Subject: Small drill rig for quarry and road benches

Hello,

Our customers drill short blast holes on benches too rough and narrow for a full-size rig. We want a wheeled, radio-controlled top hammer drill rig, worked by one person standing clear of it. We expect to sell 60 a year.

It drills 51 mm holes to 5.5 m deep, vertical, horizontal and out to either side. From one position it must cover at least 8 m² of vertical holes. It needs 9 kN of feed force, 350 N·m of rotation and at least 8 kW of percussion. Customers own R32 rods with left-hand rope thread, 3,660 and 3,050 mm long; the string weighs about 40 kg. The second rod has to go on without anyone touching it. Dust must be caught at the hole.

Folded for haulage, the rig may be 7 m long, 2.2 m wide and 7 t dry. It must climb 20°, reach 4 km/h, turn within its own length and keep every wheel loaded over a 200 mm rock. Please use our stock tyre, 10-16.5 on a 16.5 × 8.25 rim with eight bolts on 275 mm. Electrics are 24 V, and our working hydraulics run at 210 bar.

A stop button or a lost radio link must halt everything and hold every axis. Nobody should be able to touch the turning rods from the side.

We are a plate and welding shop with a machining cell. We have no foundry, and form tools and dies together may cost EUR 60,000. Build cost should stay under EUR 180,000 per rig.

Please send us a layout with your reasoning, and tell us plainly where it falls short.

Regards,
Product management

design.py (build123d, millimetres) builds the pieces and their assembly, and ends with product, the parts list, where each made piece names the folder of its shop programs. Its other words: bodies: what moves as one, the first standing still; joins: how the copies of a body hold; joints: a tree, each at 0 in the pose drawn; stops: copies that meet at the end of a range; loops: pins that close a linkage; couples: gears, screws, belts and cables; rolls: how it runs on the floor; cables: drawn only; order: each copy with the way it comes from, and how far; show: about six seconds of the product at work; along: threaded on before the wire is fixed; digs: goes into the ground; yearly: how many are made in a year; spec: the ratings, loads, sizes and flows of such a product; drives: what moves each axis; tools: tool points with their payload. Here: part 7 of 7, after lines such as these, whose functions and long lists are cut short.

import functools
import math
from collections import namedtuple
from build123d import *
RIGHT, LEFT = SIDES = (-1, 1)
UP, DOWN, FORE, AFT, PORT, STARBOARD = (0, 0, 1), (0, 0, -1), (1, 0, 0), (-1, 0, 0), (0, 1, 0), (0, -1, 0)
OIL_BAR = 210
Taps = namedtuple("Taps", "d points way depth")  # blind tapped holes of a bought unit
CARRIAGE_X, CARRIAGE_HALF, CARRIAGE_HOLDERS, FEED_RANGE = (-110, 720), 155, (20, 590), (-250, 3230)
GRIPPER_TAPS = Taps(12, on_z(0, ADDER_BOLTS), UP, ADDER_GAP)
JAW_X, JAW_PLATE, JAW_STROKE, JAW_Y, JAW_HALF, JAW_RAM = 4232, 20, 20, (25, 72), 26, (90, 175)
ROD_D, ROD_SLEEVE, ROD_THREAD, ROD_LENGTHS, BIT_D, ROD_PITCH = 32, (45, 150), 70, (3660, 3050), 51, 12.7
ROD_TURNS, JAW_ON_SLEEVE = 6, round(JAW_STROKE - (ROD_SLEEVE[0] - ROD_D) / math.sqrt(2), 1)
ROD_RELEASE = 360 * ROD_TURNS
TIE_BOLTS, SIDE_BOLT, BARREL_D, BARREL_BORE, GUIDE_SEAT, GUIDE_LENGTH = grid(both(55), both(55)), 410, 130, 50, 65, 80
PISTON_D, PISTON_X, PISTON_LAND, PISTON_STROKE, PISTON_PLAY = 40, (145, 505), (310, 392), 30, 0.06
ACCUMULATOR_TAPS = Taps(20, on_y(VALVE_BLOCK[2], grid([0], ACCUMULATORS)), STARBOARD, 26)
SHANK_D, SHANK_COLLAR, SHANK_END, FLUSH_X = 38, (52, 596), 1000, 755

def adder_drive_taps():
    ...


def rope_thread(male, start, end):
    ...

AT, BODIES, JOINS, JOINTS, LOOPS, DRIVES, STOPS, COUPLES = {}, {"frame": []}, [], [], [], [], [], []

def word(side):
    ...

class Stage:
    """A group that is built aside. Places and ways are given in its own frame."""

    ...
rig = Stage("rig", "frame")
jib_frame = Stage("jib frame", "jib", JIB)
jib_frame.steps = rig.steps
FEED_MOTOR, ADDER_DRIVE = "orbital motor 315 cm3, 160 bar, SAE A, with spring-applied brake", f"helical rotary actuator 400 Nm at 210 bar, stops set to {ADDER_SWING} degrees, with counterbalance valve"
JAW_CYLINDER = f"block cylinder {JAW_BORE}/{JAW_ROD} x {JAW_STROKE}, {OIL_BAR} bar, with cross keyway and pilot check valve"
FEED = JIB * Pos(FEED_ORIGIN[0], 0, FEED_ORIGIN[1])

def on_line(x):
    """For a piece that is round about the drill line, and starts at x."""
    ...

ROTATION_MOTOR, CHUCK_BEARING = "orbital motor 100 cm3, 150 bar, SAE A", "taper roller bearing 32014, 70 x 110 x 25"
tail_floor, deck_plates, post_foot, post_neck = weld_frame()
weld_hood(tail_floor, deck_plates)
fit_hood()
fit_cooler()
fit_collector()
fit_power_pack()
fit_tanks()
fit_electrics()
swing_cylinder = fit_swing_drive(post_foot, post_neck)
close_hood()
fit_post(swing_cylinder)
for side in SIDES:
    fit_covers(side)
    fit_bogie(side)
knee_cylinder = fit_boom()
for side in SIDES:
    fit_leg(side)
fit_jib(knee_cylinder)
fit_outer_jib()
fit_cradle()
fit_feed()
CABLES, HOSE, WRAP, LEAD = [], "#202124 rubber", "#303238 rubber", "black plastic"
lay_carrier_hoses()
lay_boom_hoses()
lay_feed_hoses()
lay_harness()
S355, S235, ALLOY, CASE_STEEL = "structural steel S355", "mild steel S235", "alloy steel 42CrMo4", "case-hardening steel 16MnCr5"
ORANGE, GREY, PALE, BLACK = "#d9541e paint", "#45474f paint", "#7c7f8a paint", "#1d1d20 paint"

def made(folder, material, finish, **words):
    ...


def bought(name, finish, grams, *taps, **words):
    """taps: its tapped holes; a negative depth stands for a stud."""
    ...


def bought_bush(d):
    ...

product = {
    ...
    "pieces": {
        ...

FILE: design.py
        "Rod gripper": bought("rod gripper: spring clip for 32 mm rods, opened by its own cylinder", ORANGE, 4500, GRIPPER_TAPS),
        "Adder drive": bought(ADDER_DRIVE, ORANGE, 8000, adder_drive_taps()),
        "Adder drive shaft": bought(ADDER_DRIVE, "steel", 1500),
        "Starter rod": bought("drill rod R32, male/female, 3660 long, left-hand rope thread", "steel", 21500, material=ALLOY, threads=[rope_thread(False, 0, ROD_THREAD), rope_thread(True, ROD_LENGTHS[0], ROD_LENGTHS[0] + ROD_THREAD)]),
        "Spare rod": bought("drill rod R32, male/female, 3050 long, left-hand rope thread", "steel", 18000, material=ALLOY),
        "Bit": bought("button bit 51, R32", "#c9a227 paint", 1100, material=ALLOY, threads=[rope_thread(False, 0, ROD_THREAD)]),
        "Idler cheek": made("idler_cheek", S355, ORANGE),
        "Tension block": made("tension_block", S355, "zinc steel"),
        "Nose plate": made("nose_plate", S355, ORANGE),
        "Rod guide": made("rod_guide", ALLOY, "blackened steel"),
        "Jaw": made("jaw", "wear steel 450 HB", "blackened steel"),
        "Jaw guide": made("jaw_guide", S355, "zinc steel"),
        "Jaw cylinder": bought(JAW_CYLINDER, ORANGE, 2700),
        "Jaw piston": bought(JAW_CYLINDER, "chrome", 500, Taps(12, [(JAW_Y[1], 0, 0)], AFT, -14)),
        "Jaw key": bought("parallel key DIN 6885 A 12 x 8 x 80", "steel", 58, material="steel C45"),
        "Foot plate": made("foot_plate", S355, ORANGE),
        "Spike": made("spike", S355, ORANGE),
        "Suction tube": made("suction_tube", S235, ORANGE),
        "Suction elbow": bought("weld elbow 75 x 3, 90 degrees, with hose tail", ORANGE, 1100, material=S235),
        "Suction lid": made("suction_lid", S235, ORANGE),
        "Rod seal": made("rod_seal", "rubber NR", "black rubber"),
        "Seal ring": made("seal_ring", S235, "zinc steel"),
        "Skirt": made("skirt", "rubber NR", "#38383c rubber"),
        "Band clip": bought("heavy band clip 200 to 212", "stainless steel", 150),
        "Back head": made("back_head", S355, PALE),
        "Breather": bought("sintered bronze breather plug, 10 mm thread", "bronze", 15, Taps(10, [(0, 0, 0)], DOWN, -10)),
        "Drill barrel": made("drill_barrel", ALLOY, PALE),
        "Piston guide": made("piston_guide", "phosphor bronze", "bronze"),
        "Piston seal": bought("rod seal 40 x 50 x 8", "#2f6fb0 rubber", 6, material="rubber NBR"),
        "Flushing seal": bought("cup seal 38 x 50 x 8", "#2f6fb0 rubber", 7, material="rubber NBR"),
        "Piston": made("piston", CASE_STEEL, "steel"),
        "Accumulator": bought("diaphragm accumulator 0.16 l, nitrogen 50 bar", PALE, 1900, Taps(20, [(0, 0, 0)], DOWN, -24)),
        "Percussion valve": bought("pilot-switched four-way percussion valve, 80 l/min, 210 bar, with port seals, two drain ports and two accumulator ports", "blackened steel", 5500, ACCUMULATOR_TAPS),
        "Side bolt": bought("rock drill side bolt, 16 mm, 410 long, grade 12.9", "blackened steel", 690, Taps(16, [(0, 0, 44 - SIDE_BOLT)], DOWN, -44), material=ALLOY),
        "Gear cover": made("gear_cover", S355, PALE),
        "Gear housing": made("gear_housing", S355, PALE),
        "Chuck bearing cup": bought(CHUCK_BEARING, "steel", 300),
        "Bearing shim": bought("shim ring 100 x 110, in steps of 0.05", "steel", 6),
        "Chuck bearing cone": bought(CHUCK_BEARING, "steel", 540),
        "Chuck": made("chuck", CASE_STEEL, "steel"),
        "Pinion": made("pinion", CASE_STEEL, "steel"),
        "Rotation motor": bought(ROTATION_MOTOR, BLACK, 6200),
        "Rotation motor shaft": bought(ROTATION_MOTOR, "steel", 1500),
        "Shank": bought("shank adapter R32 with hexagon drive", "blackened steel", 4300, material=ALLOY, threads=[rope_thread(True, SHANK_END - ROD_THREAD - PISTON_X[1], SHANK_END - PISTON_X[1])]),
        "Front head": made("front_head", ALLOY, PALE),
        "Flushing cap": made("flushing_cap", S355, "zinc steel"),
        "Bolt M6x10": {"bought": "ISO4017 M6x10"},
        "Bolt M6x12": {"bought": "ISO4017 M6x12"},
        "Bolt M6x16": {"bought": "ISO4017 M6x16"},
        "Bolt M6x25": {"bought": "ISO4017 M6x25"},
        "Bolt M6x45": {"bought": "ISO4017 M6x45"},
        "Bolt M8x12": {"bought": "ISO4017 M8x12"},
        "Bolt M8x16": {"bought": "ISO4017 M8x16"},
        "Bolt M8x20": {"bought": "ISO4017 M8x20"},
        "Bolt M8x25": {"bought": "ISO4017 M8x25"},
        "Bolt M8x45": {"bought": "ISO4017 M8x45"},
        "Bolt M8x65": {"bought": "ISO4017 M8x65"},
        "Bolt M8x75": {"bought": "ISO4017 M8x75"},
        "Bolt M10x16": {"bought": "ISO4017 M10x16"},
        "Bolt M10x20": {"bought": "ISO4017 M10x20"},
        "Bolt M10x25": {"bought": "ISO4017 M10x25"},
        "Bolt M10x35": {"bought": "ISO4017 M10x35"},
        "Bolt M10x40": {"bought": "ISO4017 M10x40"},
        "Bolt M10x55": {"bought": "ISO4017 M10x55"},
        "Bolt M10x60": {"bought": "ISO4017 M10x60"},
        "Bolt M10x75": {"bought": "ISO4017 M10x75"},
        "Bolt M12x25": {"bought": "ISO4017 M12x25"},
        "Bolt M12x30": {"bought": "ISO4017 M12x30"},
        "Bolt M12x35": {"bought": "ISO4017 M12x35"},
        "Bolt M12x40": {"bought": "ISO4017 M12x40"},
        "Bolt M12x55": {"bought": "ISO4017 M12x55"},
        "Bolt M12x75": {"bought": "ISO4017 M12x75"},
        "Bolt M12x80": {"bought": "ISO4017 M12x80"},
        "Bolt M16x30": {"bought": "ISO4017 M16x30"},
        "Bolt M16x40": {"bought": "ISO4017 M16x40"},
        "Bolt M16x45": {"bought": "ISO4017 M16x45"},
        "Bolt M20x30": {"bought": "ISO4017 M20x30"},
        "Bolt M20x40": {"bought": "ISO4017 M20x40"},
        "Bush 40": bought_bush(40),
        "Bush 60": bought_bush(60),
        "Bush 100": bought_bush(100),
        "Bush 130": bought_bush(130),
        "Bush 160": bought_bush(160),
        "Nut M10": {"bought": "ISO4032 M10"},
        "Nut M12": {"bought": "ISO4032 M12"},
        "Pin 30x72": made("pin_30x72", ALLOY, "phosphated steel"),
        "Pin 30x110": made("pin_30x110", ALLOY, "phosphated steel"),
        "Pin 30x130": made("pin_30x130", ALLOY, "phosphated steel"),
        "Pin 30x149": made("pin_30x149", ALLOY, "phosphated steel"),
        "Pin 40x72": made("pin_40x72", ALLOY, "phosphated steel"),
        "Pin 40x149": made("pin_40x149", ALLOY, "phosphated steel"),
        "Pin 50x102": made("pin_50x102", ALLOY, "phosphated steel"),
        "Pin 50x200": made("pin_50x200", ALLOY, "phosphated steel"),
        "Pin 50x250": made("pin_50x250", ALLOY, "phosphated steel"),
        "Pin 50x412": made("pin_50x412", ALLOY, "phosphated steel"),
        "Pin 60x180": made("pin_60x180", ALLOY, "phosphated steel"),
        "Pin 60x250": made("pin_60x250", ALLOY, "phosphated steel"),
        "Pin 60x249": made("pin_60x249", ALLOY, "phosphated steel"),
        "Pin 60x422": made("pin_60x422", ALLOY, "phosphated steel"),
        "Washer M12": {"bought": "large washer ISO 7094, size 12", "finish": "zinc steel", "material": S235},
        "Washer M16": {"bought": "large washer ISO 7094, size 16", "finish": "zinc steel", "material": S235},
        "Washer M20": {"bought": "large washer ISO 7094, size 20", "finish": "zinc steel", "material": S235},
    },
    "bodies": BODIES, "joins": JOINS, "joints": JOINTS, "loops": LOOPS, "drives": DRIVES, "stops": STOPS, "couples": COUPLES, "order": rig.steps,
    # Supply: two 12 V 95 Ah batteries in series and the 24 V 80 A alternator; isolator with 60 A fuse; 14 mm leads to the starter; 10 mm lead to J1 of the relay board, 11 A in all.
    # F1 2 A, J2: controller and radio receiver, 1 A. F2 7.5 A, J3: four work lamps, 4 A. F3 2 A, J4: beacon and horn, 0.6 A.
    # F4 1 A, J5 and J6: two stop channels through both stop buttons and the receiver's stop relays, to the coils of K1 and K2.
    # F5 7.5 A, K1 and K2 in series, J7: the controller's valve outputs and the engine's run input, 4.8 A (four coils of 1.2 A at a time).
    # A stop or a lost radio link drops K1 and K2: the valves centre, counterbalance valves and spring brakes hold, and the engine halts.
    # Every drive is hydraulic. The wheels of each side run on one half of the travel pump, each fan on a section of the gear pump, and all else on the 18 sections of the valve banks.
    # Two 10 mm looms take the controller's outputs to the coils and bring back the pressures.
    # The wheel brakes and the feed brake open with their motor's pressure. The pulse valve, 0.3 A, has a controller output and a 6 mm lead.
    # CAN with 24 V, 8 mm leads: radio receiver, engine controller, and through the boom bundle the inclinometer and the depth encoder.
    # A 5 mm coaxial lead joins the receiver to the aerial on the roof; the operator carries the transmitter.
    "cables": CABLES,
    "tools": [{"on": "Bit-1", "at": [round(c) for c in (FEED * on_line(SHANK_END + ROD_LENGTHS[0] + 44)).position], "payload_kg": 40}],
    "digs": ["Bit-1", "Starter rod-1", "Spike-1"],
    "rolls": {"along": FORE, "wheels": [[f"{end} {word(s)} wheel", f"Tyre-{2 * k + n + 1}"] for k, s in enumerate(SIDES) for n, end in enumerate(("rear", "front"))]},
    "spec": {"grams": 6100000, "volts": 24,
             "loads": [{"on": "Spike-1", "newtons": 9000, "way": Stage("feed", "beam", FEED).way(AFT)}, {"joint": "rotation", "newton_metres": 350}, {"in": "Drill barrel-1", "bar": OIL_BAR}]},
    "show": [{"move": {"roll": 700, "cooling fan": 720, "rod adder": 20}, "seconds": 0.7},
             {"move": {"right leg": 104.4, "left leg": 104.4, "rod adder": 0, "extension": -300}, "seconds": 0.7},
             {"move": {"lift": 40, "knee": 56}, "seconds": 0.8},
             {"move": {"tilt": 85.5, "swing": 15}, "seconds": 0.8},
             {"move": {"rollover": 12, "feed swing": -12}, "seconds": 0.6},
             {"move": {"extension": 0}, "seconds": 0.4},
             {"move": {"drill feed": FEED_RANGE[1] / 2, "rotation": -720, "percussion": -PISTON_STROKE, "dust fan": 720}, "seconds": 0.7, "steady": True},
             {"move": {"drill feed": FEED_RANGE[1], "rotation": -1440, "percussion": 0, "dust fan": 1440}, "seconds": 0.7, "steady": True},
             {"move": {"right jaw": JAW_ON_SLEEVE, "left jaw": JAW_ON_SLEEVE}, "seconds": 0.2},
             {"move": {"drill feed": FEED_RANGE[1] - ROD_TURNS * ROD_PITCH, "rotation": ROD_RELEASE - 1440, "rod coupling": ROD_RELEASE}, "seconds": 0.7, "steady": True}],
}
